**Hand-over after visit: school science brand, online shop**

They sell to teachers and parents and want a wooden fan-propelled toy car kit that shows action and reaction. With the air leaving freely, the car must roll. With the air caught on board, it must stand still on a level floor. A pupil changes from one to the other in seconds and loses no small parts doing it.

**Use**
- Age 8 and up, adult present, indoors on smooth dry floors and tables.
- Built by the pupil without tools, wet glue or soldering. No push above 100 N, with the work on a table.
- First metre from rest within 4 s.
- Two AA cells (IEC LR6), not supplied: 3 V, 1.8 W running, 2 hours a set. Cells change without taking the car apart.
- It can be switched off while standing, with the hand well away from the fan.

**Limits**
- Built size within 170 x 80 x 125 mm, wires included, for their classroom trays.
- At most 130 g with cells.
- Kit parts must lie in a parcel 200 x 140 x 25 mm inside. Their last kit came back with crushed corners and snapped pieces, so nothing delicate should stand proud in the pack.
- Survives a hand leaning on the middle with 100 N, and running into a wall at 1 m/s.
- Toy safety tests to EN 71-1 and EN IEC 62115 before launch.

**Business**
- 50,000 kits a year.
- Shop price about 13 dollars, so we need to leave our door at 3.50 or less, packed, without cells.

We would make it in our usual toy and teaching-aid works: moulding, woodworking, laser and press shops, wire and turned parts, printing and packing, with regular suppliers for plating, electrical parts, foam, textiles and card.

**Design reasoning**

## What the lesson asks of the forces

The car needs enough thrust to beat its rolling drag, and a way to cancel that thrust on board. A small 3 V motor drawing 1.8 W gives about 0.8 mN m at 7,900 rpm, or 0.66 W at the shaft. Through a 55 mm disc the ideal thrust is (2 x 1.2 x 0.00238 x 0.66²)^(1/3) = 0.14 N. I count on half, 0.07 N, for a simple moulded fan. Its guard puts about 1,100 mm² of bars in the stream. The air passes them at about 4.5 m/s, so with a drag coefficient of 1.5 they take 0.6 x 4.5² x 1.5 x 0.0011 = 0.02 N. That leaves 0.05 N.

The car weighs about 1 N. Thin axles in large wheels keep bearing drag low: 0.3 x 1 N x 2/31 = 0.02 N. With the floor's share I allow 0.03 N. That leaves 0.02 N to move 109 g, which is 0.18 m/s² and a first metre in 3.3 s.

A plate across the stream need not be perfect. The car stands still once the plate cancels 0.02 of the 0.05 N, or 40 %.

The rough loads are 100 N on the deck and the wall. Motor, fan and guard weigh about 25 g. Stopped from 1 m/s in about 0.56 mm, they push on their mount with 22 N on average, and a springy mount's peak is up to twice that.

## A flat kit instead of a block

A solid wooden body, 130 x 53 x 22, would weigh 68 g at 0.45 g/cm³. The deck and rails that do its work weigh about 14 g, so the block would put the car over 130 g and nearly fill the parcel's thickness.

I therefore build from flat 2.5 mm plywood that slots together: a deck, two rails, a post, a gusset and a baffle. All are laser cut. The price rules out tooling for a body, and the laser can also trim the slots to each batch of sheet. Fixed slots are 2.45 wide and 0.2 shorter than their tabs, so the pieces press together without glue.

## Fan at one end, baffle at the other

The fan sits on the motor shaft, its axis 38 above the deck, and its tips clear the deck by 10.5. A 75 mm fan would just clear the deck too. But torque grows with the fifth power of diameter, so at the same speed it would ask 3.8 mN m of a motor that stalls at 3.5. The 55 mm fan runs a little above the motor's rated 0.7 mN m.

The baffle is 51 x 76, centred on the fan's axis and 48 downstream of its hub. It is narrower than the fan, but a free slipstream tends to contract, ideally to 55/√2 = 39.

A hinged baffle would save lifting it out. Folded toward the tail, though, it would stick out 47 past the deck. Folded toward the motor, it would hit the guard. So it lifts out by hand and has two crossed seats, across the stream and edge-on. Edge-on it stays 3.5 inside the deck's end, and it has a home in both states.

## Holding a baffle that is pulled out every lesson

A tight slot would wear loose, so each seat is 0.1 wider than the sheet and has a spring finger cut in the deck at one end. The 22 mm tab pushes the finger aside by 0.3. I estimate a pull of 1.5 to 4 N to remove it, still to be tested. One finger runs along the deck's face grain and is straight. The other lies across it and is folded into two legs that share the bending.

## A post that grips the motor

The motor is a bought 130-frame unit, 20 x 15 across. Its flats press into a window 14.8 high, which also takes the reaction torque. The window is 0.3 wider than the round sides, so the post's head can spring. This saves a clamp and screws.

In a wall hit the post bends above the 15 mm gusset: 22 N x 23 mm over 18.5 x 2.5²/6 = 26 MPa. The whole post also tries to tip about the gusset's foot, 14 from its middle, and lifts at the tabs with 22 x 38/14 = 60 N. Only the press fit resists that, and the peak can double both figures.

## A guard that closes round the fan

Bare blades at 7,900 rpm could cut a child. The fan therefore turns inside a PP drum, 2 clear of its tips, with a grille at each end. The gaps in the grilles are 5, too narrow for a child's finger.

The fan has to go in between, so the guard is in two pieces. The back has a collar that grips the motor's flats, and it stops against the motor's front. Once the fan is on, the back can't come off past it. A hard pull could still free the collar, though, as it is 4 long and the fan leaves the back about 7 to slide. The front has three hooks that spring 0.5 over the back's rim, and PP is soft enough for them to spring off the mould too. I expect 20 to 40 N to push on the back and about 10 N to snap on the front. Their hold, and how far a push bends the front, are to be tested.

## Cells below the stream

A cell holder on the deck would reach 5.5 into the fan's circle. Taped below, open side down, it hangs between the rails and its cells end 5.5 above their lower edges, so cells change from underneath. The tray is 32.8 wide in a gap of 41 and stops 2.5 short of the rear axle. Its low switch housing passes 4.9 over that axle and brings the knob to the tail, 1.5 inside the deck's end and 77 from the fan's hub.

Holder, switch and leads come as one wired unit. There is no circuit board and no fuse. The loop carries 0.6 A running and 1.5 A with the fan held, and the switch bears 3 A. The two leads loop out past the deck's motor end, and the pupil twists them into the motor's eyes.

## Wheels and axles

Plywood discs would be cheap, but they hold the axle over only 2.5 mm. Looseness of 0.1 there would let a 31 mm rim wobble by 1.2. At 200,000 wheels a year a mould pays, so the wheels are black PP with bores 8.8 deep. The fan is moulded too, in red PP, which bends where a brittle plastic would snap. The guard's two pieces share a third mould, in black PP like the wheels. Those are the only moulds.

Wheels and fan have bores that guide the 2 mm steel and grip only over the last 3 mm, so I expect about 80 N to seat a wheel. The axles are nickel-plated C45 wire, 65 long, cut and pointed on a header. They turn in plain 2.4 holes in the rails. They bottom in the wheels, which leaves 0.7 of play at each hub.

With 100 N on the deck, each wheel carries 25 N at 8.45 from the rail's middle. That is 211 N mm over 0.785 mm³, or 270 MPa, which drawn C45, with a yield of about 500 MPa, bears.

## Building it on a school table

1. Press the rails into the deck, then tape on the holder.
2. Press one wheel on each axle, pass the axles through the rails and press on the other wheels.
3. Press the gusset into the deck.
4. Off the car, push the motor into the post and, with a thumb behind the motor, push the guard's back over its front. Press on the fan with the shaft's tail on the table. Then snap on the guard's front, again with a thumb behind the motor. The standing post wouldn't bear these pushes.
5. Lap the post over the gusset and press it home.
6. Twist on the leads, snap in the cells and stand the baffle in its seat.

The baffle comes out by hand, and the wheels can stay on for a cell change.

## Check against the brief

- **Rolls, first metre in 4 s:** 3.3 s worked out with the guard on, 3.9 s with a denser sheet, whose weight adds drag too; to be tested. The edge-on baffle's drag must still be added.
- **Stands still with the air caught:** to be tested, as the baffle is narrower than the fan.
- **Quick change, no loose parts:** only one piece lifts and turns; the fingers' grip after many changes is to be tested.
- **Built by hand, under 100 N:** no tools, wet glue or solder. The wheels, at about 80 N, and the fan, whose bore also has ribs to crush, need the most; to be tested.
- **3 V, 1.8 W:** the motor is rated for it, but the fan takes about 0.8 mN m against its rated 0.7, so current and warming are to be tested. If they run high, another motor is needed.
- **Two hours:** 0.6 A x 2 h = 1.2 Ah; to be tested on common alkaline cells. But at 2.4 V, half-used, the thrust falls toward 0.05 x (2.4/3)² = 0.03 N, all of it eaten by drag. Before release the fan must give more thrust or the guard take less.
- **Cell change:** from below, with nothing taken off. Each cell has only 5.5 beside it for a finger, though, so the grip is to be tested; a lifting ribbon may have to be added.
- **Switching off:** met, at the tail, 77 from the fan's hub.
- **Size:** met, about 153 x 70 x 110 with the lead loops, within 170 x 80 x 125.
- **Mass:** met with light plywood, 109 of 130 g. A denser sheet brings it to an estimated 123 g, too close to pass unweighed.
- **Parcel:** met for size, 22.5 thick of 25. The wood lies flat in one layer of 2.5, deck and rails on 130 x 102 and the rest in the 70 beside them, under the thickest part, the motor, 20. It lies on its round side, as its thin terminals would otherwise stand proud. The guard's back, 19 deep, lies beside it with the fan inside. Guard and wheels take 191 x 66 of the 200 x 140. Shipping damage is to be tested.
- **100 N on the deck:** the axles hold; the wheels and the deck panel, which spans the rails across its grain, are to be tested.
- **Wall at 1 m/s:** to be tested. The post's press fit is the weak spot, and the lead loops, which stand 23 past the deck's leading end, touch first. At the peak the fit may have to hold 120 N, more than the 100 N allowed to press it in, so the post needs a lock under the deck and the loops a shorter path. Neither is in the model yet.
- **Toy safety:** missed, as the circuit has no fuse yet. A jammed fan must be switched off by hand, and until then its motor heats, so a child could be burnt. Before release the holder's lead must get a self-resetting fuse that carries 0.6 A yet trips with the fan held. The common ones trip only at about twice what they carry, here 1.2 A. With the fan held the loop has 3 V / 1.5 A = 2 ohms, and the fuse adds about 0.2. Fresh cells then drive 1.4 A, but half-used ones only 2.4 V / 2.2 ohms = 1.1 A, too little to trip it. So either the running current must come down or another kind of cut-out must be found. It must then be tested with the fan held, on fresh and on half-used cells, and mass and price worked out again. The guard, too, has its toy safety tests to come.
- **3.50 dollars:** not costed; motor, holder and laser time for 50,000 kits a year must be priced before release. Laser-cut wood, only three moulds, direct drive and a ready-wired holder serve it.

design.py (build123d, millimetres) builds the pieces and their assembly, and ends with product, the parts list, where each made piece names the folder of its shop programs. Its other words: bodies: what moves as one, the first standing still; joins: how the copies of a body hold; joints: a tree, each at 0 in the pose drawn; after: joints that move first; holds_by: the pair that keeps a setting, or hand, or load; flexible: thin and springy; stops: copies that meet at the end of a range; followers: pushed along until they touch; rolls: how it runs on the floor; cables: drawn only; order: each copy with the way it comes from, and how far; show: about six seconds of the product at work; comes_out: pulls right out; along: threaded on before the wire is fixed; limbs: a latch, tab or flap that bends as part of its piece; yearly: how many are made in a year; spec: the ratings, loads, sizes and flows of such a product; turn: leaves its place by turning; drives: what moves each axis. Part 1 of 2:

FILE: design.py
"""Newton cart: a slot-together plywood cart whose fan blows at a removable baffle."""
from math import cos, degrees, radians, sin, sqrt, tan

from build123d import *


LENGTH, WIDTH, HEIGHT = 130, 70, 110
UP = (Align.CENTER, Align.CENTER, Align.MIN)
STANDING = (Align.CENTER, Align.MIN)
HANGING = (Align.CENTER, Align.MAX)

# Plywood: the pieces are cut free, without the bridges that tie a kit to its carrier sheet
PLY = 2.5
FACE_GRIP, END_GRIP = 0.05, 0.2  # a fixed slot is this much narrower than the sheet, and shorter than its tab
SLOT = PLY - FACE_GRIP
CORNER_R = 3
TAB_LEAD = 0.4  # lead-in on the corners of tabs, so that they enter their tight slots

DECK_W, DECK_TOP = 53, 34
DECK_UNDER = DECK_TOP - PLY

RAIL_H, RAIL_R, RAIL_SPAN = 22, 10, 46
RAIL_Y = (RAIL_SPAN - PLY) / 2
RAIL_TAB, RAIL_TAB_PITCH = 20, 89
AXLE_HOLE = 2.4

POST_X = -45
POST_HEAD_R, POST_H, POST_FOOT, POST_TAB = 15.5, 51, 26, 13
POST_TAPER, POST_WAIST_R = 14, 13  # the flanks lean in from the foot and blend into the head
WINDOW_GRIP = 0.2  # the window is this much lower than the motor's can over its flats; the can's rounded nose leads it in
WINDOW_PLAY = 0.3  # and this much wider than its round sides, so that the post's head can spring
GUSSET_BASE, GUSSET_TOP, GUSSET_H, GUSSET_TAB = 28, 19, 15, 14
LAP_Z = GUSSET_H / 2

BAFFLE_X, BAFFLE_W, BAFFLE_TAB = 36, 51, 22
BAFFLE_H = HEIGHT - DECK_TOP
BAFFLE_PLAY = 0.1  # on the tab's faces, over the sheet as measured
BAFFLE_TAB_H, BAFFLE_LEAD = 3.2, 1.2  # the tab reaches through the deck, and its ends taper over this length
# In each seat a spring finger of the deck presses on one end of the tab with 2 to 5 N, so that 1.5 to 4 N pull it out; the finger is drawn free
FINGER_L, FINGER_W, FINGER_PRESS, FINGER_SLIT = 17, 3, 0.3, 0.8
SEAT_TURNS = (0, 90)  # across the stream, and edge-on
FINGER_FOLDED, FOLD_GAP = (False, True), 2  # the edge-on finger lies across the face grain, so it is folded into two legs that share the bending
BAFFLE_LIFT = 12  # a hand lifts it this far to turn it

# Wheels and axles
WHEELBASE = 94
WHEEL_D, WHEEL_W = 31, 9
WHEEL_R = WHEEL_D / 2
AXLE_D, AXLE_L, AXLE_CHAMFER = 2, 65, 0.3
SIDE_PLAY = 0.7  # between hub and rail
DRAFT = 1
TREAD_BLOCKS, TREAD_GROOVE, TREAD_DEPTH, TREAD_STEP, TREAD_ROW = 60, 0.4, 0.2, 0.25, 1.8
TREAD_SLANT, TREAD_EDGE, SHOULDER_R = 25, 0.6, 1.2
TREAD_MID = -(WHEEL_W + TREAD_EDGE) / 2
BEAD_R, BEAD_DROP = 13.5, 0.2
TYRE_WALL = 1.6  # hollow from behind
BACK_RIBS, BACK_RIB_W, BACK_RIB_H = 10, 0.8, 0.6  # inside the tyre
RING_R, RING_IN_R, RIB_H = 12.4, 11.4, 3
PETALS = 5
PETAL = [(3.7, 1.2), (8.3, 3.6), (12.4, 6.1)]  # one flank of a V spoke, from its tip out to the ring
POCKET = [(4.8, 0.7), (12, 4.2)]  # one flank of the pocket in it
PETAL_TIP_R, POCKET_R, NIB_R, WINDOW_R = 1.5, 0.7, 0.55, 0.4
WEB_FLAT_R, WEB_R, WEB_TOP, WEB_T = 3.4, 9, -0.9, 1.1
BUTTON_D, BUTTON_H, BUTTON_EYE = 3, 0.4, 1.6
HUB_D, HUB_BLEND = 4.4, 0.8
# Push-on bores for 2 mm steel, in wheel and propeller: only the far end grips, so that a hand's 80 N seats them
PUSH_BORE, PUSH_GRIP_L, BORE_GUIDE, BORE_MOUTH, BORE_LEAD = 1.95, 3, 2.05, 2.15, 0.3
HUB_END = -(WIDTH / 2 - RAIL_SPAN / 2 - SIDE_PLAY)
BORE_END = -(WIDTH - AXLE_L) / 2
WHEEL_TURNS = (-6, 16)

# Motor: 130 frame, can 20 x 15, 25 long with its cap, shaft 2
MOTOR_X, MOTOR_Z = -29.5, 72  # the middle of the can's front
MOTOR_D, MOTOR_FLATS, CAN_L, CAP_L = 20, 15, 20, 5
CAN_WALL, CAN_EDGE_R, CAN_CORNER_R = 0.5, 1.2, 2
NOSE_D, NOSE_H, NOSE_HOLE = 6.15, 1.6, 3
DENT_Z, DENT_R, DENT_DEPTH = -3.5, 2.2, 0.9
CAN_TAB_W, CAN_TAB_L, CAN_RELIEF, CAN_TAB_FOLD = 2.2, 1.6, 0.7, 1.2
CAP_EDGE_R, CAP_BLEND, CAP_WALL, CAP_SPIGOT = 1.8, 0.35, 1.2, 2
CAP_BOSS_D, CAP_BOSS_H, CAP_BOSS_FLAT = 10, 2.2, 4
CAP_GROOVE_W, CAP_GROOVE_R = 3.4, 7.2
SHAFT_D, SHAFT_OUT, SHAFT_TAIL, SHAFT_PLAY = 2, 11.8, 1.2, 0.04
TERMINAL_X, TERMINAL_Z, TERMINAL_EYE, TERMINAL_OUT = 4.5, -21.2, 1.1, 9.8
BRUSH_W, BRUSH_T = 2, 0.2
LEAF_PRESS = 0.04  # brushes and magnet spring are sprung against what they touch
BUSH_L = 2
MAGNET_IN_R, MAGNET_GAP, MAGNET_Z, MAGNET_L = 6.7, 7, -4.9, 11
MAGNET_WIRE, MAGNET_WIRE_R = 0.6, 2.5
POLES, CORE_R, CORE_Z, CORE_L = 3, 6.3, -6.4, 8
CORE_HUB_R, POLE_W, SHOE_T, SHOE_GAP = 2.1, 2, 1, 2
COIL_FROM, COIL_TO, COIL_T = 2.1, 4.6, 1.5
COMMUTATOR_D, COMMUTATOR_L, SEGMENT_T, SEGMENT_GAP = 3.6, 4.5, 0.3, 0.3
RISER_D, RISER_T, SPACER_D, END_FLOAT = 6, 0.8, 3.2, 0.2
CAP_FLOOR = CAP_WALL - CAN_L - CAP_L

# Propeller
PROP_X, PROP_TURN = -20.5, 113
PROP_R, BLADES = 27.5, 4
CUP_R, CUP_WALL, CUP_H, CUP_BLEND = 7.2, 1, 5.5, 0.25
DOME_H = 1.8
BOSS_D, BOSS_OUT = 4.6, 2.3
PROP_CORE = 1.5  # the bore is cored beyond its shoulder
BORE_RIBS, BORE_RIB_R, BORE_RIB_CREST, BORE_RIB_LEAD = 3, 0.25, 1.8, 1  # ribs in the bore that the smooth shaft crushes
PROP_SEAT = MOTOR_X + SHAFT_OUT - PROP_X
BLADE_ROOT_T, BLADE_TIP_T = 1.1, 0.8
# radius and angle round a blade's edge, from the leading root to the trailing root
BLADE_EDGE = [(6.7, -33), (13, -33), (19, -36), (23.5, -35), (26.7, -21), (PROP_R, 0), (26.7, 19), (23.5, 29), (19, 32), (13, 35), (6.7, 38)]
# angle, and the height of the blade's middle at the cup and at the tip
BLADE_PITCH = [(-40, 0.8, -0.2), (-20, 1, 0.5), (0, 1.6, 2.4), (20, 2.8, 5.4), (40, 4.6, 9.5)]

# Guard: two pieces that close round the propeller; heights are from the front of the motor's can
GUARD_R, GUARD_WALL, GUARD_GAP, GUARD_SPOKES = PROP_R + 2, 1, 5, 8  # the gaps are too narrow for a child's finger
GUARD_COLLAR, GUARD_BACK_T, GUARD_FRONT_T = 4, 1.5, 2.5
GUARD_RIM, GUARD_RIM_R, GUARD_RIM_H, GUARD_FRONT = 15, 31.6, 1.5, 20
HOOKS, HOOK_W, HOOK_CATCH, HOOK_PLAY = 3, 7, 0.5, 0.1

# Battery holder for two AA cells (IEC LR6), with a slide switch at one end
CELL_D, CELL_L, CELL_EDGE, CELL_PIP_D, CELL_PIP_H = 14.3, 50.3, 0.4, 5.1, 1.2
TRAY_L, TRAY_H, TRAY_FLOOR, TRAY_END, TRAY_SIDE = 58, 15, 1.2, 1.5, 1.2
TRAY_LOW, TRAY_CORNER_R, TRAY_HOLE = 6.5, 2.5, 2.5
CRADLE_D, DIVIDER_L, DIVIDER_T = 14.7, 36, 1
CELL_PITCH = CRADLE_D + DIVIDER_T
TRAY_W = CELL_PITCH + CRADLE_D + 2 * TRAY_SIDE
# Two lugs reach over each cell, and the divider keeps it from dodging them: they spring 0.7 to let it by, at a pull of 15 to 20 N.
LUG_L, LUG_PITCH, LUG_REACH, LUG_LEAD, LUG_R = 12, 24, 1.1, 0.8, 1.5
CRADLE_Z = TRAY_FLOOR + CRADLE_D / 2
LUG_Z = CRADLE_Z + sqrt(LUG_REACH * (CRADLE_D - LUG_REACH))  # the lugs' crest
CELL_Z = TRAY_FLOOR + CELL_D / 2
TRAY_IN = TRAY_L / 2 - TRAY_END
EYELET_D, EYELET_BORE, EYELET_HEAD, EYELET_HEAD_H, EYELET_ROLL, EYELET_SINK = 2.4, 1.6, 4, 0.5, 3.8, 0.5
EYELET_SPLITS, EYELET_SPLIT_W = 6, 0.2
SPRING_WIRE, SPRING_TURNS, SPRING_CONE, SPRING_PRESS = 0.5, 3, 15, 0.2
TAG_D, TAG_L, TAG_W, TAG_T = 6, 5.5, 2, 0.4
SWITCH_L, SWITCH_W, SWITCH_H, SWITCH_TRAVEL, SWITCH_PLAY = 8, 12.7, 6.9, 4, 0.2
KNOB_L, KNOB_W, KNOB_H, KNOB_SUNK, KNOB_R = 6, 4, 3, 1, 0.5
PIN_L, PIN_W, PIN_T, PIN_PITCH = 3.2, 1.2, 0.4, 4.7
HOUSING_L, HOUSING_W, HOUSING_WALL, HOUSING_R, NEST_H = 15, 23, 1, 1.5, 2
HOUSING_H = TRAY_FLOOR + SWITCH_H
SWITCH_X, SWITCH_Z = TRAY_L / 2 + HOUSING_L - HOUSING_WALL, TRAY_FLOOR + SWITCH_H / 2  # the middle of the switch's face
LEAD_D, LEAD_HOLE, LEAD_Z, STRAND_D, LINK_D = 1.4, 1.8, 2.4, 0.5, 1
STRIPPED = 3  # from a motor eye to the lead's insulation
CELL_REACH = TRAY_IN - TAG_T - EYELET_HEAD_H  # from the tray's middle to a plus contact
SPRING_L = CELL_REACH + TRAY_IN - TAG_T - CELL_L
# The tray ends just short of the rear axle; the low switch housing passes over it and brings the knob to the tail
AXLE_ROOM = 2.5
HOLDER_X = (WHEELBASE - AXLE_D - TRAY_L) / 2 - AXLE_ROOM
TAPE_L, TAPE_W, TAPE_T, TAPE_PITCH = 45, 12, 1, 18
TAPE_X = HOLDER_X + (TAPE_L - TRAY_L) / 2 + TRAY_END  # the tape stays clear of the baffle's seats
TRAY_Z = DECK_UNDER - TAPE_T


def polar(r, angle):
    return r * cos(radians(angle)), r * sin(radians(angle))


def both_flanks(points):
    """A closed outline from one flank and its mirror image about x."""
    return [(x, -y) for x, y in points] + points[::-1]


def lean(height):
    return height * tan(radians(DRAFT))


def tab(width, depth=PLY, lead=TAB_LEAD):
    """A tab that hangs from y = 0; its ends taper over the length lead."""
    with BuildSketch(mode=Mode.PRIVATE) as outline:
        Polygon(*both_flanks([(0, width / 2), (depth - lead, width / 2), (depth, width / 2 - TAB_LEAD)]), align=None, rotation=-90)
    return outline.sketch


def push_on_bore(mouth, floor):
    """Half a section of a push-on bore along +y, from its mouth to where the shaft bottoms."""
    grip = floor - BORE_LEAD - PUSH_GRIP_L
    return [(BORE_MOUTH / 2 + BORE_LEAD, mouth), (BORE_MOUTH / 2, mouth + BORE_LEAD), (BORE_GUIDE / 2, grip - BORE_LEAD), (PUSH_BORE / 2, grip), (PUSH_BORE / 2, floor)]


def can_section(inset=0.0):
    """The 130 frame: a circle with two flats."""
    with BuildSketch(mode=Mode.PRIVATE) as outline:
        Circle(MOTOR_D / 2 - inset)
        Rectangle(MOTOR_D, MOTOR_FLATS - 2 * inset, mode=Mode.INTERSECT)
        fillet(outline.vertices().filter_by(lambda corner: abs(corner.Y) > 1), CAN_CORNER_R - inset)
    return outline.sketch


def motor_window(wall=0.0):
    """A hole that grips the motor's can over its flats, or the outline of a wall round it."""
    with BuildSketch(mode=Mode.PRIVATE) as window:
        Circle((MOTOR_D + WINDOW_PLAY) / 2 + wall)
        Rectangle(2 * MOTOR_D, MOTOR_FLATS - WINDOW_GRIP + 2 * wall, mode=Mode.INTERSECT)
    return window.sketch


# ---------------------------------------------------------------- plywood


def baffle_seat(folded):
    """A slot along y. Its -y end is the tip of a finger that runs toward +x between two slits; a folded one turns there and runs back to its root."""
    face, end = (PLY + BAFFLE_PLAY) / 2, BAFFLE_TAB / 2
    nose = FINGER_PRESS - end
    span = 2 * FINGER_W + FOLD_GAP if folded else FINGER_W
    with BuildSketch(mode=Mode.PRIVATE) as seat:
        with Locations((0, end)):
            Rectangle(2 * face, end - nose, align=HANGING)
        with Locations((-face, nose - FINGER_W / 2)):
            Rectangle(FINGER_SLIT, FINGER_W + 2 * FINGER_SLIT, align=(Align.MIN, Align.CENTER))
        with Locations((FINGER_SLIT - face, nose - span / 2)):
            with Locations((FINGER_L / 2, 0)), GridLocations(0, span + FINGER_SLIT, 1, 2):
                SlotCenterToCenter(FINGER_L, FINGER_SLIT)
            if folded:
                bend = FINGER_L - FINGER_W - (FINGER_SLIT + FOLD_GAP) / 2
                with Locations((FINGER_L, 0)):
                    SlotCenterToCenter(span + FINGER_SLIT, FINGER_SLIT, rotation=90)
                with Locations((bend, 0)):
                    Circle(FOLD_GAP / 2)
                    Rectangle(bend + FINGER_SLIT, FOLD_GAP, align=(Align.MAX, Align.CENTER))
    return seat.sketch


def make_deck():
    with BuildPart() as deck:
        with BuildSketch():
            RectangleRounded(LENGTH, DECK_W, CORNER_R)
            with GridLocations(RAIL_TAB_PITCH, 2 * RAIL_Y, 2, 2):
                Rectangle(RAIL_TAB - END_GRIP, SLOT, mode=Mode.SUBTRACT)
            with Locations((POST_X, 0)):  # cross slot for post and gusset
                Rectangle(SLOT, POST_TAB - END_GRIP, mode=Mode.SUBTRACT)
                Rectangle(GUSSET_TAB - END_GRIP, SLOT, mode=Mode.SUBTRACT)
            for turn, folded in zip(SEAT_TURNS, FINGER_FOLDED):
                with Locations(Pos(BAFFLE_X, 0) * Rot(0, 0, turn)):
                    add(baffle_seat(folded), mode=Mode.SUBTRACT)
        extrude(amount=PLY)
    return deck.part


def make_rail():
    """Its upper edge lies on y = 0."""
    with BuildPart() as rail:
        with BuildSketch() as outline:
            Rectangle(LENGTH, RAIL_H, align=HANGING)
            fillet(outline.vertices().group_by(Axis.Y)[0], RAIL_R)
            with GridLocations(RAIL_TAB_PITCH, 0, 2, 1):
                add(tab(RAIL_TAB), rotation=180)
            with Locations((0, WHEEL_R - DECK_UNDER)), GridLocations(WHEELBASE, 0, 2, 1):
                Circle(AXLE_HOLE / 2, mode=Mode.SUBTRACT)
        extrude(amount=PLY)
    return rail.part


def make_post():
    """Its shoulders lie on y = 0."""
    axis = MOTOR_Z - DECK_TOP
    with BuildPart() as post:
        with BuildSketch() as outline:
            with Locations((0, axis)):
                Circle(POST_HEAD_R)
            Trapezoid(POST_FOOT, axis, 90 - POST_TAPER, align=STANDING)
            Rectangle(2 * MOTOR_D, POST_H, align=STANDING, mode=Mode.INTERSECT)
            fillet(outline.vertices().filter_by_position(Axis.Y, GUSSET_H, axis - POST_HEAD_R / 2), POST_WAIST_R)
            add(tab(POST_TAB))
            with Locations((0, axis)):
                add(motor_window(), mode=Mode.SUBTRACT)
            with Locations((0, LAP_Z)):  # half lap for the gusset
                Rectangle(SLOT, LAP_Z + PLY, align=HANGING, mode=Mode.SUBTRACT)
        extrude(amount=PLY)
    return post.part


def make_gusset():
    with BuildPart() as gusset:
        with BuildSketch():
            Polygon((-GUSSET_BASE / 2, 0), (GUSSET_BASE / 2, 0), (GUSSET_TOP / 2, GUSSET_H), (-GUSSET_TOP / 2, GUSSET_H), align=None)
            add(tab(GUSSET_TAB))
            with Locations((0, LAP_Z)):  # half lap for the post
                Rectangle(SLOT, GUSSET_H, align=STANDING, mode=Mode.SUBTRACT)
        extrude(amount=PLY)
    return gusset.part


def make_baffle():
    with BuildPart() as baffle:
        with BuildSketch():
            RectangleRounded(BAFFLE_W, BAFFLE_H, CORNER_R, align=STANDING)
            add(tab(BAFFLE_TAB, BAFFLE_TAB_H, BAFFLE_LEAD))
        extrude(amount=PLY)
    return baffle.part


# ---------------------------------------------------------------- running gear


def tyre_section(drop):
    """Half a section of the tyre, lying this far under the outer rows of the tread."""
    crown = WHEEL_R - TREAD_STEP - drop
    edge = crown - lean(WHEEL_W / 2)
    with BuildSketch(mode=Mode.PRIVATE) as section:
        Polygon((BEAD_R, -BEAD_DROP - drop), (BEAD_R, drop - WHEEL_W), (edge, drop - WHEEL_W), (crown, TREAD_MID), (edge, -TREAD_EDGE - drop), align=None)
        fillet(section.vertices().group_by(Axis.X)[1], SHOULDER_R - drop)
    return section.sketch


def tread_grooves(radius, length, slant, reach, start):
    """One row of drafted grooves, from the middle of the tread outward by reach."""
    with BuildPart(mode=Mode.PRIVATE) as groove:
        with BuildSketch(Plane.XY.offset(TREAD_MID)):
            Rectangle(length, TREAD_GROOVE, rotation=slant)
        with BuildSketch(Plane.XY.offset(TREAD_MID + reach)):
            Rectangle(length + 2 * lean(abs(reach)), TREAD_GROOVE + 2 * lean(abs(reach)), rotation=slant)
        loft(ruled=True)
    return [place * groove.part for place in PolarLocations(radius, TREAD_BLOCKS, start).local_locations]


def make_wheel():
    """The spoked face lies on z = 0, the hub points to -z. The tread steps down from its middle, so that it draws."""
    stagger = 180 / TREAD_BLOCKS
    with BuildPart() as wheel:
        # outer rows: blocks that run over the shoulders into slanted ribs on the side walls
        with BuildSketch(Plane.XZ):
            add(tyre_section(0))
        revolve(axis=Axis.Z)
        for side, start in ((1, 0), (-1, stagger)):
            grooves = tread_grooves((BEAD_R + WHEEL_R) / 2 + TREAD_STEP, WHEEL_R - BEAD_R, side * TREAD_SLANT, -side * TREAD_MID, start)
            add(grooves, mode=Mode.SUBTRACT)
        # the carcass under them, with bead and ring; it is hollow from behind
        with BuildSketch(Plane.XZ):
            add(tyre_section(TREAD_STEP))
            Polygon((RING_IN_R, 0), (RING_IN_R, -RIB_H), (RING_R, -RIB_H), (RING_R + lean(RIB_H), -TYRE_WALL), (BEAD_R - lean(WHEEL_W), -TYRE_WALL),
                    (BEAD_R, -WHEEL_W), (BEAD_R, -BEAD_DROP), ((RING_R + BEAD_R) / 2, -BEAD_DROP), (RING_R, -TREAD_EDGE), (RING_R, 0), align=None)
        revolve(axis=Axis.Z)
        # two staggered middle rows
        with BuildPart():
            inner, edge = (BEAD_R + WHEEL_R) / 2, WHEEL_R - lean(TREAD_ROW)
            with BuildSketch(Plane.XZ), Locations((0, TREAD_MID)):
                Polygon((inner, -TREAD_ROW), (edge, -TREAD_ROW), (WHEEL_R, 0), (edge, TREAD_ROW), (inner, TREAD_ROW), align=None)
            revolve(axis=Axis.Z)
            for side, start in ((1, stagger), (-1, 0)):
                add(tread_grooves(WHEEL_R, 2 * TREAD_DEPTH, 0, side * TREAD_ROW, start), mode=Mode.SUBTRACT)
        # V spokes with rounded tips, each round a pocket with a nib, blended into the ring
        with BuildSketch(mode=Mode.PRIVATE) as petal:
            Polygon(*both_flanks(PETAL), align=None)
            fillet(petal.vertices().group_by(Axis.X)[0], PETAL_TIP_R)
        with BuildSketch(mode=Mode.PRIVATE) as pocket:
            Polygon(*both_flanks(POCKET), align=None)
            Circle(RING_IN_R, mode=Mode.INTERSECT)
            fillet(pocket.vertices().filter_by(lambda corner: abs(corner.Y) > 0.1), POCKET_R)
            with Locations((RING_IN_R - NIB_R / 2, 0)):
                Circle(NIB_R, mode=Mode.SUBTRACT)
        with BuildSketch(mode=Mode.PRIVATE) as star:
            Circle(RING_IN_R)
            with PolarLocations(0, PETALS):
                add(petal.sketch, mode=Mode.SUBTRACT)
            fillet(star.vertices().filter_by(lambda corner: Vector(corner).length > RING_IN_R - WINDOW_R), WINDOW_R)
        with BuildSketch():
            Circle((RING_R + RING_IN_R) / 2)
            add(star.sketch, mode=Mode.SUBTRACT)
            with PolarLocations(0, PETALS):
                add(pocket.sketch, mode=Mode.SUBTRACT)
        extrude(amount=-RIB_H)
        # ribs inside the tyre
        with BuildPart(mode=Mode.PRIVATE) as rib:
            with BuildSketch(Plane.XY.offset(-TYRE_WALL)), Locations((BEAD_R, 0)):
                Rectangle(2 * BACK_RIB_H, BACK_RIB_W)
            extrude(amount=2 * TYRE_WALL - WHEEL_W, taper=DRAFT / 2)
        with PolarLocations(0, BACK_RIBS):
            add(rib.part)
        # dished web, centre button and hub; ten windows stay open between web and ring
        button, under = WEB_TOP + BUTTON_H, WEB_TOP - WEB_T
        hub_root = (HUB_D / 2 + lean(WHEEL_W), under)
        with BuildSketch(Plane.XZ) as web:
            Polygon((0, button), (BUTTON_EYE / 4, button), (BUTTON_EYE / 2, WEB_TOP + BUTTON_H / 2), ((BUTTON_EYE + BUTTON_H) / 2, button),
                    ((BUTTON_D - BUTTON_H) / 2, button), (BUTTON_D / 2, WEB_TOP), (WEB_FLAT_R, WEB_TOP), (WEB_R, WEB_T - RIB_H), (WEB_R, -RIB_H),
                    (WEB_FLAT_R, under), hub_root, (HUB_D / 2, HUB_END), *push_on_bore(HUB_END, BORE_END), (0, BORE_END), align=None)
            fillet(web.vertices().sort_by_distance(hub_root)[0], HUB_BLEND)
        revolve(axis=Axis.Z)
    return wheel.part


def make_axle():
    with BuildPart() as axle:
        Cylinder(AXLE_D / 2, AXLE_L)
        chamfer(axle.edges().filter_by(GeomType.CIRCLE), AXLE_CHAMFER)
    return axle.part


# ---------------------------------------------------------------- propeller


def blade_height(row, r):
    """Height of the blade's middle at radius r, on one row of BLADE_PITCH."""
    _, root, tip = row
    return root + (tip - root) * (r - CUP_R) / (PROP_R - CUP_R)


def radial_plane(angle):
    return Plane.XZ.rotated((0, 0, angle))


def make_propeller():
    """The cup opens toward -z; turning left-handed about z, it blows toward +z."""
    inner, outer = CUP_R - CUP_WALL, PROP_R + 1
    with BuildPart(mode=Mode.PRIVATE) as blade:
        for row in BLADE_PITCH:
            root, tip = blade_height(row, inner), blade_height(row, outer)
            with BuildSketch(radial_plane(row[0])):
                Polygon((inner, root - BLADE_ROOT_T / 2), (outer, tip - BLADE_TIP_T / 2), (outer, tip + BLADE_TIP_T / 2), (inner, root + BLADE_ROOT_T / 2), align=None)
        loft()
        with BuildSketch():
            with BuildLine():
                edge = Spline(*[polar(*point) for point in BLADE_EDGE])
                RadiusArc(edge @ 1, edge @ 0, BLADE_EDGE[0][0])
            make_face()
        extrude(amount=2 * CUP_H, both=True, mode=Mode.INTERSECT)
    with BuildPart() as propeller:
        top, slope = CUP_H + DOME_H, lean(CUP_H)
        boss_root, cup_root = (BOSS_D / 2 + slope, top - CUP_WALL), (inner - slope, CUP_H - CUP_WALL / 2)
        with BuildSketch(Plane.XZ) as hub:
            with BuildLine():
                Polyline((CUP_R - slope, CUP_H), (CUP_R, 0), (inner, 0), cup_root)
                TangentArc(boss_root, cup_root, tangent=(1, 0))
                Polyline(boss_root, (BOSS_D / 2, -BOSS_OUT), *push_on_bore(-BOSS_OUT, PROP_SEAT),
                         (PROP_CORE / 2, PROP_SEAT), (PROP_CORE / 2 - slope, top - CUP_WALL), (0, top - CUP_WALL), (0, top), (BOSS_D / 2, top))
                TangentArc((BOSS_D / 2, top), (CUP_R - slope, CUP_H), tangent=(1, 0))
            make_face()
            fillet([hub.vertices().sort_by_distance(corner)[0] for corner in (boss_root, cup_root, (CUP_R, 0), (inner, 0))], CUP_BLEND)
        revolve(axis=Axis.Z)
        rib_start = PROP_SEAT - PUSH_GRIP_L
        with PolarLocations(BORE_RIB_CREST / 2 + BORE_RIB_R, BORE_RIBS):
            with Locations((0, 0, rib_start)):
                Cone(BORE_RIB_R / 2, BORE_RIB_R, BORE_RIB_LEAD, align=UP)
            with Locations((0, 0, rib_start + BORE_RIB_LEAD)):
                Cylinder(BORE_RIB_R, PUSH_GRIP_L, align=UP)
        with PolarLocations(0, BLADES):
            add(blade.part)
    return propeller.part


# ---------------------------------------------------------------- guard, drawn in the motor's place


def guard_grille(rings):
    """This many open rings round a solid middle, on spokes that reach into the guard's wall."""
    reach, pitch = GUARD_R + GUARD_WALL / 2, GUARD_GAP + GUARD_WALL
    with BuildSketch(mode=Mode.PRIVATE) as grille:
        for k in range(rings + 1):
            Circle(GUARD_R - GUARD_GAP - k * pitch)
            if k < rings:
                Circle(GUARD_R - (k + 1) * pitch, mode=Mode.SUBTRACT)
        with PolarLocations(reach / 2, GUARD_SPOKES):
            Rectangle(reach, GUARD_WALL)
    return grille.sketch


def make_guard_back():
    """Its collar grips the motor's can, and its middle stops against the can's front."""
    wall, flange = GUARD_R + GUARD_WALL, GUARD_RIM - GUARD_RIM_H
    with BuildPart() as guard:
        extrude(guard_grille(2), GUARD_BACK_T)
        with BuildSketch(Plane.XZ):
            Polygon((GUARD_R, 0), (wall, 0), (wall + lean(flange), flange), (GUARD_RIM_R, flange), (GUARD_RIM_R, GUARD_RIM),
                    (GUARD_R + lean(GUARD_RIM), GUARD_RIM), align=None)
        revolve(axis=Axis.Z)
        with BuildSketch():
            add(motor_window(GUARD_WALL))
            add(motor_window(), mode=Mode.SUBTRACT)
        extrude(amount=-GUARD_COLLAR)
        Cylinder(NOSE_D / 2 + GUARD_WALL, 4 * GUARD_BACK_T, mode=Mode.SUBTRACT)  # room for the motor's nose
    return guard.part


def make_guard_front():
    """It rests on the back's rim, and its hooks spring over that rim."""
    top, root = GUARD_FRONT + GUARD_FRONT_T, GUARD_R + GUARD_WALL / 2
    inside, catch = GUARD_RIM_R + HOOK_PLAY, GUARD_RIM_R - HOOK_CATCH
    under = GUARD_RIM - GUARD_RIM_H - HOOK_PLAY
    with BuildPart(mode=Mode.PRIVATE) as hook:
        with BuildSketch(Plane.XZ):
            Polygon((root, top), (inside + GUARD_WALL, top), (inside + GUARD_WALL, under - 2), (inside, under - 2), (catch, under - 1),
                    (catch, under), (inside, under), (inside, GUARD_FRONT), (root, GUARD_FRONT), align=None)
        extrude(amount=HOOK_W / 2, both=True)
    with BuildPart() as guard:
        extrude(Plane.XY.offset(GUARD_FRONT) * guard_grille(3), GUARD_FRONT_T)
        slope = lean(top - GUARD_RIM)
        with BuildSketch(Plane.XZ):
            Polygon((GUARD_R, top), (GUARD_R + GUARD_WALL, top), (GUARD_R + GUARD_WALL + slope, GUARD_RIM), (GUARD_R + slope, GUARD_RIM), align=None)
        revolve(axis=Axis.Z)
        with PolarLocations(0, HOOKS):
            add(hook.part)
    return guard.part


# ---------------------------------------------------------------- motor, bought as a unit
# The can's front lies on z = 0, the shaft points to +z, the terminals to -y.


def can_dents(grow=0.0):
    """Two dents, lanced square on the side where they stop the magnets."""
    with BuildPart(mode=Mode.PRIVATE) as dents:
        with Locations((0, 0, DENT_Z)), PolarLocations(MOTOR_D / 2 + DENT_R - DENT_DEPTH, 2):
            Sphere(DENT_R + grow)
        split(bisect_by=Plane.XY.offset(MAGNET_Z + CAN_WALL - grow))
    return dents.part


def make_motor_can():
    with BuildPart() as can:
        extrude(can_section(), -CAN_L)
        fillet(can.edges().group_by(Axis.Z)[-1], CAN_EDGE_R)
        chamfer(can.edges().group_by(Axis.Z)[0], CAN_WALL / 2)
        Cylinder(NOSE_D / 2, NOSE_H, align=UP)
        fillet(can.edges().group_by(Axis.Z)[-1], CAN_WALL)
        add(can_dents(), mode=Mode.SUBTRACT)
        with BuildPart(mode=Mode.SUBTRACT) as room:
            extrude(Plane.XY.offset(-CAN_WALL) * can_section(CAN_WALL), -CAN_L)
            fillet(room.edges().group_by(Axis.Z)[-1], CAN_EDGE_R - CAN_WALL)
            Cylinder(NOSE_D / 2 - CAN_WALL, 2 * (NOSE_H - CAN_WALL))
            Cylinder(NOSE_HOLE / 2, 2 * NOSE_H)
            add(can_dents(CAN_WALL), mode=Mode.SUBTRACT)
        # two tabs, freed by round-ended reliefs and folded into the cap
        with BuildSketch(Plane.YZ), Locations((0, -CAN_L)), GridLocations(CAN_TAB_W + CAN_RELIEF, 0, 2, 1):
            SlotOverall(2 * CAN_TAB_L, CAN_RELIEF, rotation=90)
        extrude(amount=MOTOR_D, both=True, mode=Mode.SUBTRACT)
        with Locations((0, 0, -CAN_L)), PolarLocations(MOTOR_D / 2 - CAN_WALL / 2, 2):
            Box(CAN_TAB_FOLD, CAN_TAB_W, CAN_WALL, align=(Align.MAX, Align.CENTER, Align.MIN))
    return can.part


def brush_strip():
    """One brush seen along the shaft: terminal, root in the cap's wall, and the leaf that rubs on the commutator."""
    rub = COMMUTATOR_D / 2 - LEAF_PRESS
    path = [(TERMINAL_X - BRUSH_T / 2, -TERMINAL_OUT - BRUSH_W / 2), (TERMINAL_X - BRUSH_T / 2, -MOTOR_FLATS / 2 + 2 * CAP_WALL), (rub, -rub), (rub, rub)]
    with BuildSketch(mode=Mode.PRIVATE) as strip:
        Polygon(*[(x + BRUSH_T, y) for x, y in path], *path[::-1], align=None)
    return strip.sketch


def make_motor_cap():
    back = -CAN_L - CAP_L
    with BuildPart() as cap:
        extrude(Plane.XY.offset(-CAN_L) * can_section(), -CAP_L)
        fillet(cap.edges().group_by(Axis.Z)[0], CAP_EDGE_R)
        with BuildSketch(Plane.XY.offset(back)):
            Circle(CAP_BOSS_D / 2)
            with Locations((0, CAP_BOSS_FLAT)):
                Rectangle(CAP_BOSS_D, CAP_BOSS_D, align=STANDING, mode=Mode.SUBTRACT)
        extrude(amount=-CAP_BOSS_H)
        fillet(cap.edges().group_by(Axis.Z)[0], CAN_WALL)
        fillet(cap.faces().filter_by(Plane.XY).sort_by(Axis.Z)[1].inner_wires()[0].edges(), CAP_BLEND)
        with Locations((0, -CAP_BOSS_D * 0.75, back - CAP_BOSS_H)):  # gate recess
            Cylinder(CAP_BOSS_D / 2, CAN_WALL, mode=Mode.SUBTRACT)
        extrude(Plane.XY.offset(-CAN_L) * can_section(CAN_WALL), CAP_SPIGOT)
        with BuildSketch(Plane.XY.offset(CAP_FLOOR)):  # brush room
            RectangleRounded(2 * (CAP_GROOVE_R - CAP_WALL), MOTOR_FLATS - 2 * (CAP_WALL + CAN_WALL), CAP_WALL)
        extrude(amount=CAP_L + CAP_SPIGOT, mode=Mode.SUBTRACT)
        with BuildSketch(Plane.XY.offset(CAN_WALL - CAN_L)):  # grooves for the can's tabs
            with PolarLocations(CAP_GROOVE_R + MOTOR_D / 4, 2):
                RectangleRounded(MOTOR_D / 2, CAP_GROOVE_W, CAP_WALL)
        extrude(amount=-CAP_L - CAN_WALL, mode=Mode.SUBTRACT)
        fillet(cap.edges(Select.NEW).filter_by(lambda edge: edge.center().Z < -CAN_L), CAP_BLEND)
        with Locations((0, -MOTOR_FLATS / 2, TERMINAL_Z)), GridLocations(2 * TERMINAL_X, 0, 2, 1):
            Box(BRUSH_T, 4 * CAP_WALL, BRUSH_W, mode=Mode.SUBTRACT)
        with Locations((0, 0, back)):  # the rear bearing is a plain bore
            Cylinder((SHAFT_D + SHAFT_PLAY) / 2, 2 * CAP_L, mode=Mode.SUBTRACT)
        with Locations((0, 0, back - CAP_BOSS_H)):
            Cone(SHAFT_D * 0.75, SHAFT_D / 2, CAN_WALL, align=UP, mode=Mode.SUBTRACT)
    return cap.part


def make_motor_brush():
    with BuildPart() as brush:
        extrude(brush_strip(), BRUSH_W / 2, both=True)
        fillet(brush.edges().filter_by(Axis.X).group_by(Axis.Y)[0], BRUSH_W * 0.45)
        with BuildSketch(Plane.YZ), Locations((-TERMINAL_OUT, 0)):
            Circle(TERMINAL_EYE / 2)
        extrude(amount=MOTOR_D, mode=Mode.SUBTRACT)
    return brush.part


def sleeve(outside, bore, start, length):
    with BuildPart() as part:
        with BuildSketch(Plane.XY.offset(start)):
            Circle(outside / 2)
            Circle(bore / 2, mode=Mode.SUBTRACT)
        extrude(amount=length)
    return part.part


def make_motor_bush():
    return sleeve(NOSE_D - 2 * CAN_WALL, SHAFT_D + SHAFT_PLAY, NOSE_H - CAN_WALL, -BUSH_L)


def make_motor_spacer():
    return sleeve(SPACER_D, SHAFT_D, CORE_Z, NOSE_H - CAN_WALL - BUSH_L - END_FLOAT - CORE_Z)


def make_motor_magnet():
    with BuildPart() as magnet:
        with BuildSketch(Plane.XY.offset(MAGNET_Z)):
            add(can_section(CAN_WALL))
            Circle(MAGNET_IN_R, mode=Mode.SUBTRACT)
            with Locations((MAGNET_GAP / 2, 0)):
                Rectangle(MOTOR_D, MOTOR_D, align=(Align.MIN, Align.CENTER), mode=Mode.INTERSECT)
        extrude(amount=-MAGNET_L)
    return magnet.part


def make_motor_magnet_spring():
    """A wire U that lies against a flat of the can and spreads the magnets."""
    y = MOTOR_FLATS / 2 - CAN_WALL - MAGNET_WIRE / 2
    x = (MAGNET_GAP - MAGNET_WIRE) / 2 + LEAF_PRESS
    with BuildPart() as spring:
        with BuildLine() as path:
            FilletPolyline((-x, y, MAGNET_Z - MAGNET_L), (-x, y, MAGNET_Z), (x, y, MAGNET_Z), (x, y, MAGNET_Z - MAGNET_L), radius=MAGNET_WIRE_R)
        with BuildSketch(Plane(path.line @ 0, z_dir=path.line % 0)):
            Circle(MAGNET_WIRE / 2)
        sweep()
    return spring.part


def make_motor_shaft():
    tail = CAN_L + CAP_L + CAP_BOSS_H + SHAFT_TAIL
    with BuildPart() as shaft:
        with Locations((0, 0, -tail)):
            Cylinder(SHAFT_D / 2, tail + SHAFT_OUT, align=UP)
        fillet(shaft.edges().filter_by(GeomType.CIRCLE), AXLE_CHAMFER)
    return shaft.part


def make_motor_core():
    with BuildPart() as core:
        with BuildSketch(Plane.XY.offset(CORE_Z)):
            Circle(CORE_R)
            Circle(CORE_R - SHOE_T, mode=Mode.SUBTRACT)
            with PolarLocations(CORE_R, POLES, 180 / POLES):
                Rectangle(3 * SHOE_T, SHOE_GAP, mode=Mode.SUBTRACT)
            with PolarLocations((CORE_R - SHOE_T / 2) / 2, POLES):
                Rectangle(CORE_R - SHOE_T / 2, POLE_W)
            Circle(CORE_HUB_R)
            Circle(SHAFT_D / 2, mode=Mode.SUBTRACT)
        extrude(amount=-CORE_L)
    return core.part


def make_motor_coil():
    with BuildPart() as coil:
        with BuildSketch(Plane.YZ.offset(COIL_FROM)), Locations((0, CORE_Z - CORE_L / 2)):
            RectangleRounded(POLE_W + 2 * COIL_T, CORE_L + 2 * COIL_T, COIL_T)
            Rectangle(POLE_W, CORE_L, mode=Mode.SUBTRACT)
        extrude(amount=COIL_TO - COIL_FROM)
    return coil.part


def make_motor_commutator():
    """The insulating hub, with the disc that carries the coils' ends."""
    start = CAP_FLOOR + END_FLOAT
    with BuildPart() as hub:
        add(sleeve(COMMUTATOR_D - 2 * SEGMENT_T, SHAFT_D, start, CORE_Z - CORE_L - start))
        add(sleeve(RISER_D, SHAFT_D, start + COMMUTATOR_L + RISER_T, RISER_T))
        add(sleeve(COMMUTATOR_D, SHAFT_D, start, RISER_T))
    return hub.part


def make_motor_segments():
    with BuildPart() as segments:
        add(sleeve(COMMUTATOR_D, COMMUTATOR_D - 2 * SEGMENT_T, CAP_FLOOR + END_FLOAT + RISER_T, COMMUTATOR_L))
        with PolarLocations(COMMUTATOR_D / 2, POLES, 90):
            Box(COMMUTATOR_D / 2, SEGMENT_GAP, 4 * CAN_L, mode=Mode.SUBTRACT)
    return segments.part


# ---------------------------------------------------------------- battery holder, bought as a unit
# The tray's back lies on z = 0, the cells lie along x, the leads leave at -x and the switch is at +x.


def housing_plan(inset=0.0):
    """The switch housing, which stands against the tray's end wall."""
    with BuildSketch(mode=Mode.PRIVATE) as plan:
        with Locations((TRAY_L / 2, 0)):
            Rectangle(HOUSING_L - inset, HOUSING_W - 2 * inset, align=(Align.MIN, Align.CENTER))
        fillet(plan.vertices().group_by(Axis.X)[-1], HOUSING_R - inset)
    return plan.sketch


def make_holder_tray():
    top = LUG_Z + LUG_LEAD
    with BuildPart() as tray:
        with BuildSketch(Plane.YZ) as end:
            Rectangle(TRAY_W, TRAY_H, align=STANDING)
            fillet(end.vertices().group_by(Axis.Y)[-1], TRAY_CORNER_R)
        extrude(amount=TRAY_L / 2, both=True)
        with BuildSketch(Plane.YZ):  # two cradles, whose outer walls curl over the cells
            with Locations((0, CRADLE_Z)), GridLocations(CELL_PITCH, 0, 2, 1):
                Circle(CRADLE_D / 2)
            with Locations((0, TRAY_FLOOR)):
                Rectangle(CELL_PITCH, TRAY_H, align=STANDING)
            with Locations((0, top)):
                Rectangle(2 * TRAY_W, TRAY_H, align=STANDING)
                Trapezoid(CELL_PITCH + CRADLE_D + 2 * (LUG_LEAD - LUG_REACH), LUG_LEAD, 45, rotation=180, align=STANDING)  # lead-in
        extrude(amount=TRAY_IN, both=True, mode=Mode.SUBTRACT)
        with BuildSketch(Plane.XZ):  # finger gaps between the lugs
            with Locations((0, TRAY_LOW)):
                Rectangle(2 * TRAY_IN, TRAY_H, align=STANDING)
            with GridLocations(LUG_PITCH, 0, 2, 1):
                RectangleRounded(LUG_L, top, LUG_R, align=STANDING, mode=Mode.SUBTRACT)
        extrude(amount=TRAY_W, both=True, mode=Mode.SUBTRACT)
        with BuildSketch(Plane.XZ) as divider:
            Rectangle(DIVIDER_L, top, align=STANDING)
            fillet(divider.vertices().group_by(Axis.Y)[-1], LUG_R)
        extrude(amount=DIVIDER_T / 2, both=True)
        with GridLocations(0, CELL_PITCH, 1, 2):  # the holder's fixing holes, unused here
            Hole(TRAY_HOLE / 2)
        for turn in (0, 180):
            with Locations(Rot(0, 0, turn) * Plane.YZ.offset(TRAY_L / 2).location), GridLocations(CELL_PITCH, 0, 2, 1):
                with Locations((0, CELL_Z)):
                    CounterBoreHole(EYELET_D / 2, EYELET_ROLL / 2 + EYELET_SINK, EYELET_SINK, TRAY_END)
                with Locations((0, LEAD_Z)):
                    Hole(LEAD_HOLE / 2, TRAY_END)
        # switch housing, with a nest for the switch and a notch for its knob
        extrude(housing_plan(), HOUSING_H)
        with BuildSketch(Plane.XY.offset(TRAY_FLOOR)):
            add(housing_plan(HOUSING_WALL))
        extrude(amount=SWITCH_H, mode=Mode.SUBTRACT)
        with BuildSketch(Plane.XY.offset(TRAY_FLOOR)), Locations((SWITCH_X, 0)):
            Rectangle(SWITCH_L + HOUSING_WALL, SWITCH_W + 2 * HOUSING_WALL, align=(Align.MAX, Align.CENTER))
            Rectangle(SWITCH_L, SWITCH_W, align=(Align.MAX, Align.CENTER), mode=Mode.SUBTRACT)
        extrude(amount=NEST_H)
        with Locations((SWITCH_X, 0, SWITCH_Z - KNOB_H / 2 - SWITCH_PLAY)):
            Box(2 * HOUSING_WALL, KNOB_W + SWITCH_TRAVEL + HOUSING_WALL, SWITCH_H, align=UP, mode=Mode.SUBTRACT)
    return tray.part


def make_switch_cover():
    """Welded on the housing, it holds the switch in its nest."""
    with BuildPart() as cover:
        extrude(housing_plan(), HOUSING_WALL)
    return cover.part


def make_switch_body():
    """Its face lies on x = 0; a detent inside holds the knob at either end."""
    behind = (Align.MAX, Align.CENTER, Align.CENTER)
    with BuildPart() as body:
        Box(SWITCH_L, SWITCH_W, SWITCH_H, align=behind)
        Box(KNOB_SUNK, KNOB_W + SWITCH_TRAVEL, KNOB_H + SWITCH_PLAY, align=behind, mode=Mode.SUBTRACT)
        with Locations((-SWITCH_L, 0, 0)), GridLocations(0, PIN_PITCH, 1, 2):
            Box(PIN_L, PIN_W, PIN_T, align=behind)
    return body.part


def make_switch_knob():
    with BuildPart() as knob:
        with Locations((-KNOB_SUNK, 0, 0)):
            Box(KNOB_SUNK + KNOB_L, KNOB_W, KNOB_H, align=(Align.MIN, Align.CENTER, Align.CENTER))
        fillet(knob.edges().group_by(Axis.X)[-1], KNOB_R)
    return knob.part


def make_holder_eyelet():
    """As set, its tail split into a star; the inside of the end wall lies on z = 0."""
    back = EYELET_SINK - TRAY_END
    with BuildPart() as eyelet:
        with BuildSketch(Plane.XZ):
            Polygon((EYELET_BORE / 2, back - EYELET_SINK), (EYELET_ROLL / 2, back - EYELET_SINK), (EYELET_ROLL / 2, back), (EYELET_D / 2, back), (EYELET_D / 2, TAG_T),
                    (EYELET_HEAD / 2, TAG_T), (EYELET_HEAD / 2, TAG_T + EYELET_HEAD_H), (EYELET_BORE / 2, TAG_T + EYELET_HEAD_H), align=None)
        revolve(axis=Axis.Z)
        with Locations((0, 0, back - EYELET_SINK)), PolarLocations(EYELET_ROLL / 2, EYELET_SPLITS):
            Box(EYELET_ROLL - EYELET_D, EYELET_SPLIT_W, EYELET_SINK, align=UP, mode=Mode.SUBTRACT)
    return eyelet.part


def make_holder_spring():
    """A conical coil, 8 long when free, as a cell presses it; its first turn is closed round an eyelet's head."""
    rise = SPRING_L + SPRING_PRESS - SPRING_WIRE
    with BuildPart() as spring:
        with BuildLine():
            coil = Helix(rise / SPRING_TURNS, rise, (EYELET_HEAD + SPRING_WIRE) / 2, center=(0, 0, TAG_T + SPRING_WIRE / 2), cone_angle=SPRING_CONE)
        with BuildSketch(Plane(coil @ 0, z_dir=coil % 0)):
            Circle(SPRING_WIRE / 2)
        sweep(path=coil, is_frenet=True)
    return spring.part


def make_holder_tag():
    """A lead is crimped to its tail."""
    with BuildPart() as tag:
        with BuildSketch():
            Circle(TAG_D / 2)
            Rectangle(TAG_W, TAG_L, align=HANGING)
            Circle(EYELET_D / 2, mode=Mode.SUBTRACT)
        extrude(amount=TAG_T)
    return tag.part


def make_cell():
    with BuildPart() as cell:
        Cylinder(CELL_D / 2, CELL_L - CELL_PIP_H, align=UP)
        chamfer(cell.edges().filter_by(GeomType.CIRCLE), CELL_EDGE)
        Cylinder(CELL_PIP_D / 2, CELL_L, align=UP)
    return cell.part


def make_tape():
    with BuildPart() as tape:
        Box(TAPE_L, TAPE_W, TAPE_T, align=UP)
    return tape.part


# ---------------------------------------------------------------- places


def across(x, z):
    """A flat piece standing across the deck, its middle plane at x."""
    return Plane.YZ.offset(x - PLY / 2).location * Pos(0, z)


def lengthwise(x, y, z):
    return Pos(x, y + PLY / 2, z) * Rot(90, 0, 0)


MOTOR_AT = Pos(MOTOR_X, 0, MOTOR_Z) * Plane.YZ.location
HOLDER_AT = Pos(HOLDER_X, 0, TRAY_Z) * Rot(180, 0, 0)
SWITCH_AT = HOLDER_AT * Pos(SWITCH_X, 0, SWITCH_Z)
AXLE_XS = (-WHEELBASE / 2, WHEELBASE / 2)


def contact(end, side):
    """On the inside of an end wall, on a cell's axis: z points at the cell, y out of the tray."""
    return HOLDER_AT * Plane((end * TRAY_IN, side * CELL_PITCH / 2, CELL_Z), x_dir=(0, -end, 0), z_dir=(-end, 0, 0)).location

PLUS_OUT, MINUS_OUT, PLUS_LINK, MINUS_LINK = CONTACTS = contact(-1, -1), contact(-1, 1), contact(1, 1), contact(1, -1)

if __name__ == "__main__":
    rail, wheel, axle, cell, tape = make_rail(), make_wheel(), make_axle(), make_cell(), make_tape()
    magnet, brush, coil = make_motor_magnet(), make_motor_brush(), make_motor_coil()
    eyelet, spring, tag = make_holder_eyelet(), make_holder_spring(), make_holder_tag()
    on_pip = Pos(0, 0, TAG_T + EYELET_HEAD_H + CELL_L) * Rot(180, 0, 0)
    assembly = Compound(children=[
        Pos(0, 0, DECK_UNDER) * make_deck(),  # Deck-1
        *[lengthwise(0, y, DECK_UNDER) * rail for y in (-RAIL_Y, RAIL_Y)],  # Rail
        across(POST_X, DECK_TOP) * make_post(),  # Post-1
        lengthwise(POST_X, 0, DECK_TOP) * make_gusset(),  # Gusset-1
        across(BAFFLE_X, DECK_TOP) * make_baffle(),  # Baffle-1
        *[Pos(x, 0, WHEEL_R) * Rot(90, 0, 0) * axle for x in AXLE_XS],  # Axle
        *[Pos(x, s * WIDTH / 2, WHEEL_R) * Rot(-90 * s, 0, turn) * wheel for x, turn in zip(AXLE_XS, WHEEL_TURNS) for s in (-1, 1)],  # Wheel
        Pos(PROP_X, 0, MOTOR_Z) * Plane.YZ.location * Rot(0, 0, PROP_TURN) * make_propeller(),  # Propeller-1
        MOTOR_AT * make_guard_back(),  # Guard back-1
        MOTOR_AT * make_guard_front(),  # Guard front-1
        MOTOR_AT * make_motor_can(),  # Motor can-1
        MOTOR_AT * make_motor_cap(),  # Motor end cap-1
        MOTOR_AT * make_motor_bush(),  # Motor bush-1
        *[MOTOR_AT * Rot(0, 0, turn) * magnet for turn in (0, 180)],  # Motor magnet
        MOTOR_AT * make_motor_magnet_spring(),  # Motor magnet spring-1
        *[MOTOR_AT * Pos(0, 0, TERMINAL_Z) * Rot(0, turn, 0) * brush for turn in (0, 180)],  # Motor brush terminal
        MOTOR_AT * make_motor_shaft(),  # Motor shaft-1
        MOTOR_AT * make_motor_core(),  # Motor core-1
        *[MOTOR_AT * place * coil for place in PolarLocations(0, POLES)],  # Motor coil
        MOTOR_AT * make_motor_commutator(),  # Motor commutator-1
        MOTOR_AT * make_motor_segments(),  # Motor segments-1
        MOTOR_AT * make_motor_spacer(),  # Motor spacer-1
        *[Pos(TAPE_X, y, TRAY_Z) * tape for y in (-TAPE_PITCH / 2, TAPE_PITCH / 2)],  # Tape
        HOLDER_AT * make_holder_tray(),  # Holder tray-1
        *[place * eyelet for place in CONTACTS],  # Holder eyelet
        *[place * tag for place in CONTACTS],  # Holder terminal tag
        *[place * spring for place in (MINUS_OUT, MINUS_LINK)],  # Holder spring
        SWITCH_AT * make_switch_body(),  # Switch body-1
        SWITCH_AT * Pos(0, SWITCH_TRAVEL / 2) * make_switch_knob(),  # Switch knob-1
        HOLDER_AT * Pos(0, 0, HOUSING_H) * make_switch_cover(),  # Switch cover-1
        *[place * on_pip * cell for place in (PLUS_OUT, PLUS_LINK)],  # Cell
    ])

MOTOR = "toy DC motor, 130 frame 20 x 15 x 25, shaft 2 x 11.8, side terminals, 3 V 1.8 W, 12000 rpm"
HOLDER = "battery holder 2 x AA, open, with slide switch and leads, 3 V"
ROTOR = ["Motor shaft-1", "Motor core-1", "Motor commutator-1", "Motor spacer-1", "Motor segments-1", *[f"Motor coil-{k + 1}" for k in range(POLES)]]
STATOR = ["Motor can-1", "Motor end cap-1", "Motor bush-1", "Motor magnet-1", "Motor magnet-2", "Motor magnet spring-1", "Motor brush terminal-1", "Motor brush terminal-2"]
HOLDER_PARTS = [
    "Holder tray-1", *[f"Holder {part}-{k + 1}" for part in ("eyelet", "terminal tag") for k in range(len(CONTACTS))],
    "Holder spring-1", "Holder spring-2", "Switch body-1", "Switch knob-1", "Switch cover-1",
]
FINGERS = ("across finger", "edge-on finger")
EYE_X, EYE_Z = MOTOR_X + TERMINAL_Z, MOTOR_Z - TERMINAL_OUT
RED, BLACK = "#e01030 plastic", "black plastic"


def from_tag(end, side):
    """From a tag's tail straight out through the tray's end wall."""
    return [(HOLDER_X + end * x, side * CELL_PITCH / 2, TRAY_Z - LEAD_Z) for x in (TRAY_IN - TAG_T, TRAY_L / 2 + LEAD_HOLE / 2)]


def switch_link(side):
    return [*from_tag(1, side), (HOLDER_X + SWITCH_X - SWITCH_L - PIN_L / 2, side * PIN_PITCH / 2, TRAY_Z - SWITCH_Z)]


def bare_end(side):
    """Strands that go through a motor eye and are twisted back round themselves."""
    y, loop = side * TERMINAL_X, side * TERMINAL_EYE * 0.75
    return [(EYE_X - STRIPPED, y, EYE_Z), (EYE_X - BRUSH_W / 2, y + loop, EYE_Z), (EYE_X, y, EYE_Z), (EYE_X - BRUSH_W / 2, y - loop, EYE_Z), (EYE_X - STRIPPED + TERMINAL_EYE, y, EYE_Z - STRAND_D)]


RED_LEAD = [
    *from_tag(-1, 1), (-30, 10.5, 28.5), (-48, 16, 29.5), (-64, 18.5, 29.5), (-79, 17, 26.5), (-86, 12, 29),
    (-83.5, 5, 36.5), (-74.5, 1, 46), (-64.5, -2, 54.5), bare_end(-1)[0],
]
BLACK_LEAD = [
    *from_tag(-1, -1), (-30, -8.5, 28), (-48, -10, 27), (-60.5, -10, 23), (-68, -9, 20), (-77.5, -7, 21), (-86.5, -3, 28),
    (-87.5, -1, 35), (-85, 1, 42.5), (-79.5, 2, 50.5), (-71.5, 3, 56), (-63, 4, 59.5), bare_end(1)[0],
]


def lead(points, finish, d=LEAD_D):
    """A lead through its points, heading from each one's neighbour to the next."""
    ways = [Vector(points[min(k + 1, len(points) - 1)]) - Vector(points[max(k - 1, 0)]) for k in range(len(points))]
    return {"d": d, "finish": finish, "through": [["frame", list(point), list(way.normalized())] for point, way in zip(points, ways)]}


def finger(name, turn, folded):
    """A seat's spring finger, in the deck's own coordinates; the baffle's tab bends it outward. A folded one swings about the middle of its bend."""
    seat = Pos(BAFFLE_X, 0) * Rot(0, 0, turn)
    length = FINGER_L - (FINGER_W + FINGER_SLIT) / 2 if folded else FINGER_L
    swing = round(degrees(FINGER_PRESS / (length - PLY / 2)), 1)
    tip, middle = FINGER_SLIT - (PLY + BAFFLE_PLAY) / 2, FINGER_PRESS - (BAFFLE_TAB + FINGER_W) / 2
    room = (seat * Pos(tip + (FINGER_L - FINGER_SLIT / 2) / 2, middle, PLY / 2) * Box(FINGER_L + FINGER_SLIT / 2, FINGER_W + FINGER_SLIT, 2 * PLY)).bounding_box()
    root = (seat * Pos(tip + length, middle, PLY / 2)).position
    return {"name": name, "of": "Deck-1", "box": [list(room.min), list(room.max)], "at": list(root), "axis": [0, 0, 1], "range": [0, swing]}


product = {
    "name": "Newton fan cart",
    "yearly": 50000,
    "pieces": {
        "Deck": {"folder": "deck", "material": "plywood", "finish": "maple"},
        "Rail": {"folder": "rail", "material": "plywood", "finish": "maple"},
        "Post": {"folder": "post", "material": "plywood", "finish": "maple"},
        "Gusset": {"folder": "gusset", "material": "plywood", "finish": "maple"},
        "Baffle": {"folder": "baffle", "material": "plywood", "finish": "maple"},
        "Axle": {"folder": "axle", "material": "steel C45", "finish": "nickel"},
        "Wheel": {"folder": "wheel", "material": "PP", "finish": "black plastic"},
        "Propeller": {"folder": "propeller", "material": "PP", "finish": "#f01018 plastic"},
        "Guard back": {"folder": "guard_back", "material": "PP", "finish": "black plastic"},
        "Guard front": {"folder": "guard_front", "material": "PP", "finish": "black plastic"},
        "Motor can": {"bought": MOTOR, "material": "steel", "finish": "zinc steel", "grams": 5.4},
        "Motor end cap": {"bought": MOTOR, "material": "PA6", "finish": "white plastic", "grams": 1.1},
        "Motor bush": {"bought": MOTOR, "material": "sintered bronze", "finish": "bronze", "grams": 0.2},
        "Motor magnet": {"bought": MOTOR, "material": "ferrite", "finish": "dark grey", "grams": 1.9},
        "Motor magnet spring": {"bought": MOTOR, "material": "spring steel", "finish": "steel", "grams": 0.07},
        "Motor brush terminal": {"bought": MOTOR, "material": "phosphor bronze", "finish": "copper", "grams": 0.05},
        "Motor shaft": {"bought": MOTOR, "material": "steel", "finish": "steel", "grams": 1},
        "Motor core": {"bought": MOTOR, "material": "electrical steel", "finish": "steel", "grams": 2.8},
        "Motor coil": {"bought": MOTOR, "material": "copper", "finish": "copper", "grams": 0.5},
        "Motor commutator": {"bought": MOTOR, "material": "PA6", "finish": "white plastic", "grams": 0.07},
        "Motor segments": {"bought": MOTOR, "material": "copper", "finish": "copper", "grams": 0.12},
        "Motor spacer": {"bought": MOTOR, "material": "PA6", "finish": "white plastic", "grams": 0.03},
        "Tape": {"bought": "double-sided foam tape 45 x 12 x 1", "material": "foam", "finish": "white foam", "grams": 0.1},
        "Holder tray": {"bought": HOLDER, "material": "ABS", "finish": "black plastic", "grams": 7.5},
        "Holder eyelet": {"bought": HOLDER, "material": "brass", "finish": "brass", "grams": 0.1},
        "Holder terminal tag": {"bought": HOLDER, "material": "brass", "finish": "nickel", "grams": 0.1},
        "Holder spring": {"bought": HOLDER, "material": "spring steel, nickel plated", "finish": "nickel", "grams": 0.1, "flexible": True},
        "Switch body": {"bought": HOLDER, "material": "steel", "finish": "zinc steel", "grams": 1.5},
        "Switch knob": {"bought": HOLDER, "material": "acetal (POM)", "finish": "grey plastic", "grams": 0.12},
        "Switch cover": {"bought": HOLDER, "material": "ABS", "finish": "black plastic", "grams": 0.36},
        "Cell": {"bought": "CELL AA", "material": "steel", "finish": "zinc steel", "grams": 23},
    },
    "bodies": {
        "frame": ["Deck-1"],
        "rotor": [*ROTOR, "Propeller-1"],
        "front wheels": ["Axle-1", "Wheel-1", "Wheel-2"],
        "rear wheels": ["Axle-2", "Wheel-3", "Wheel-4"],
        "baffle": ["Baffle-1"],
        "knob": ["Switch knob-1"],
    },
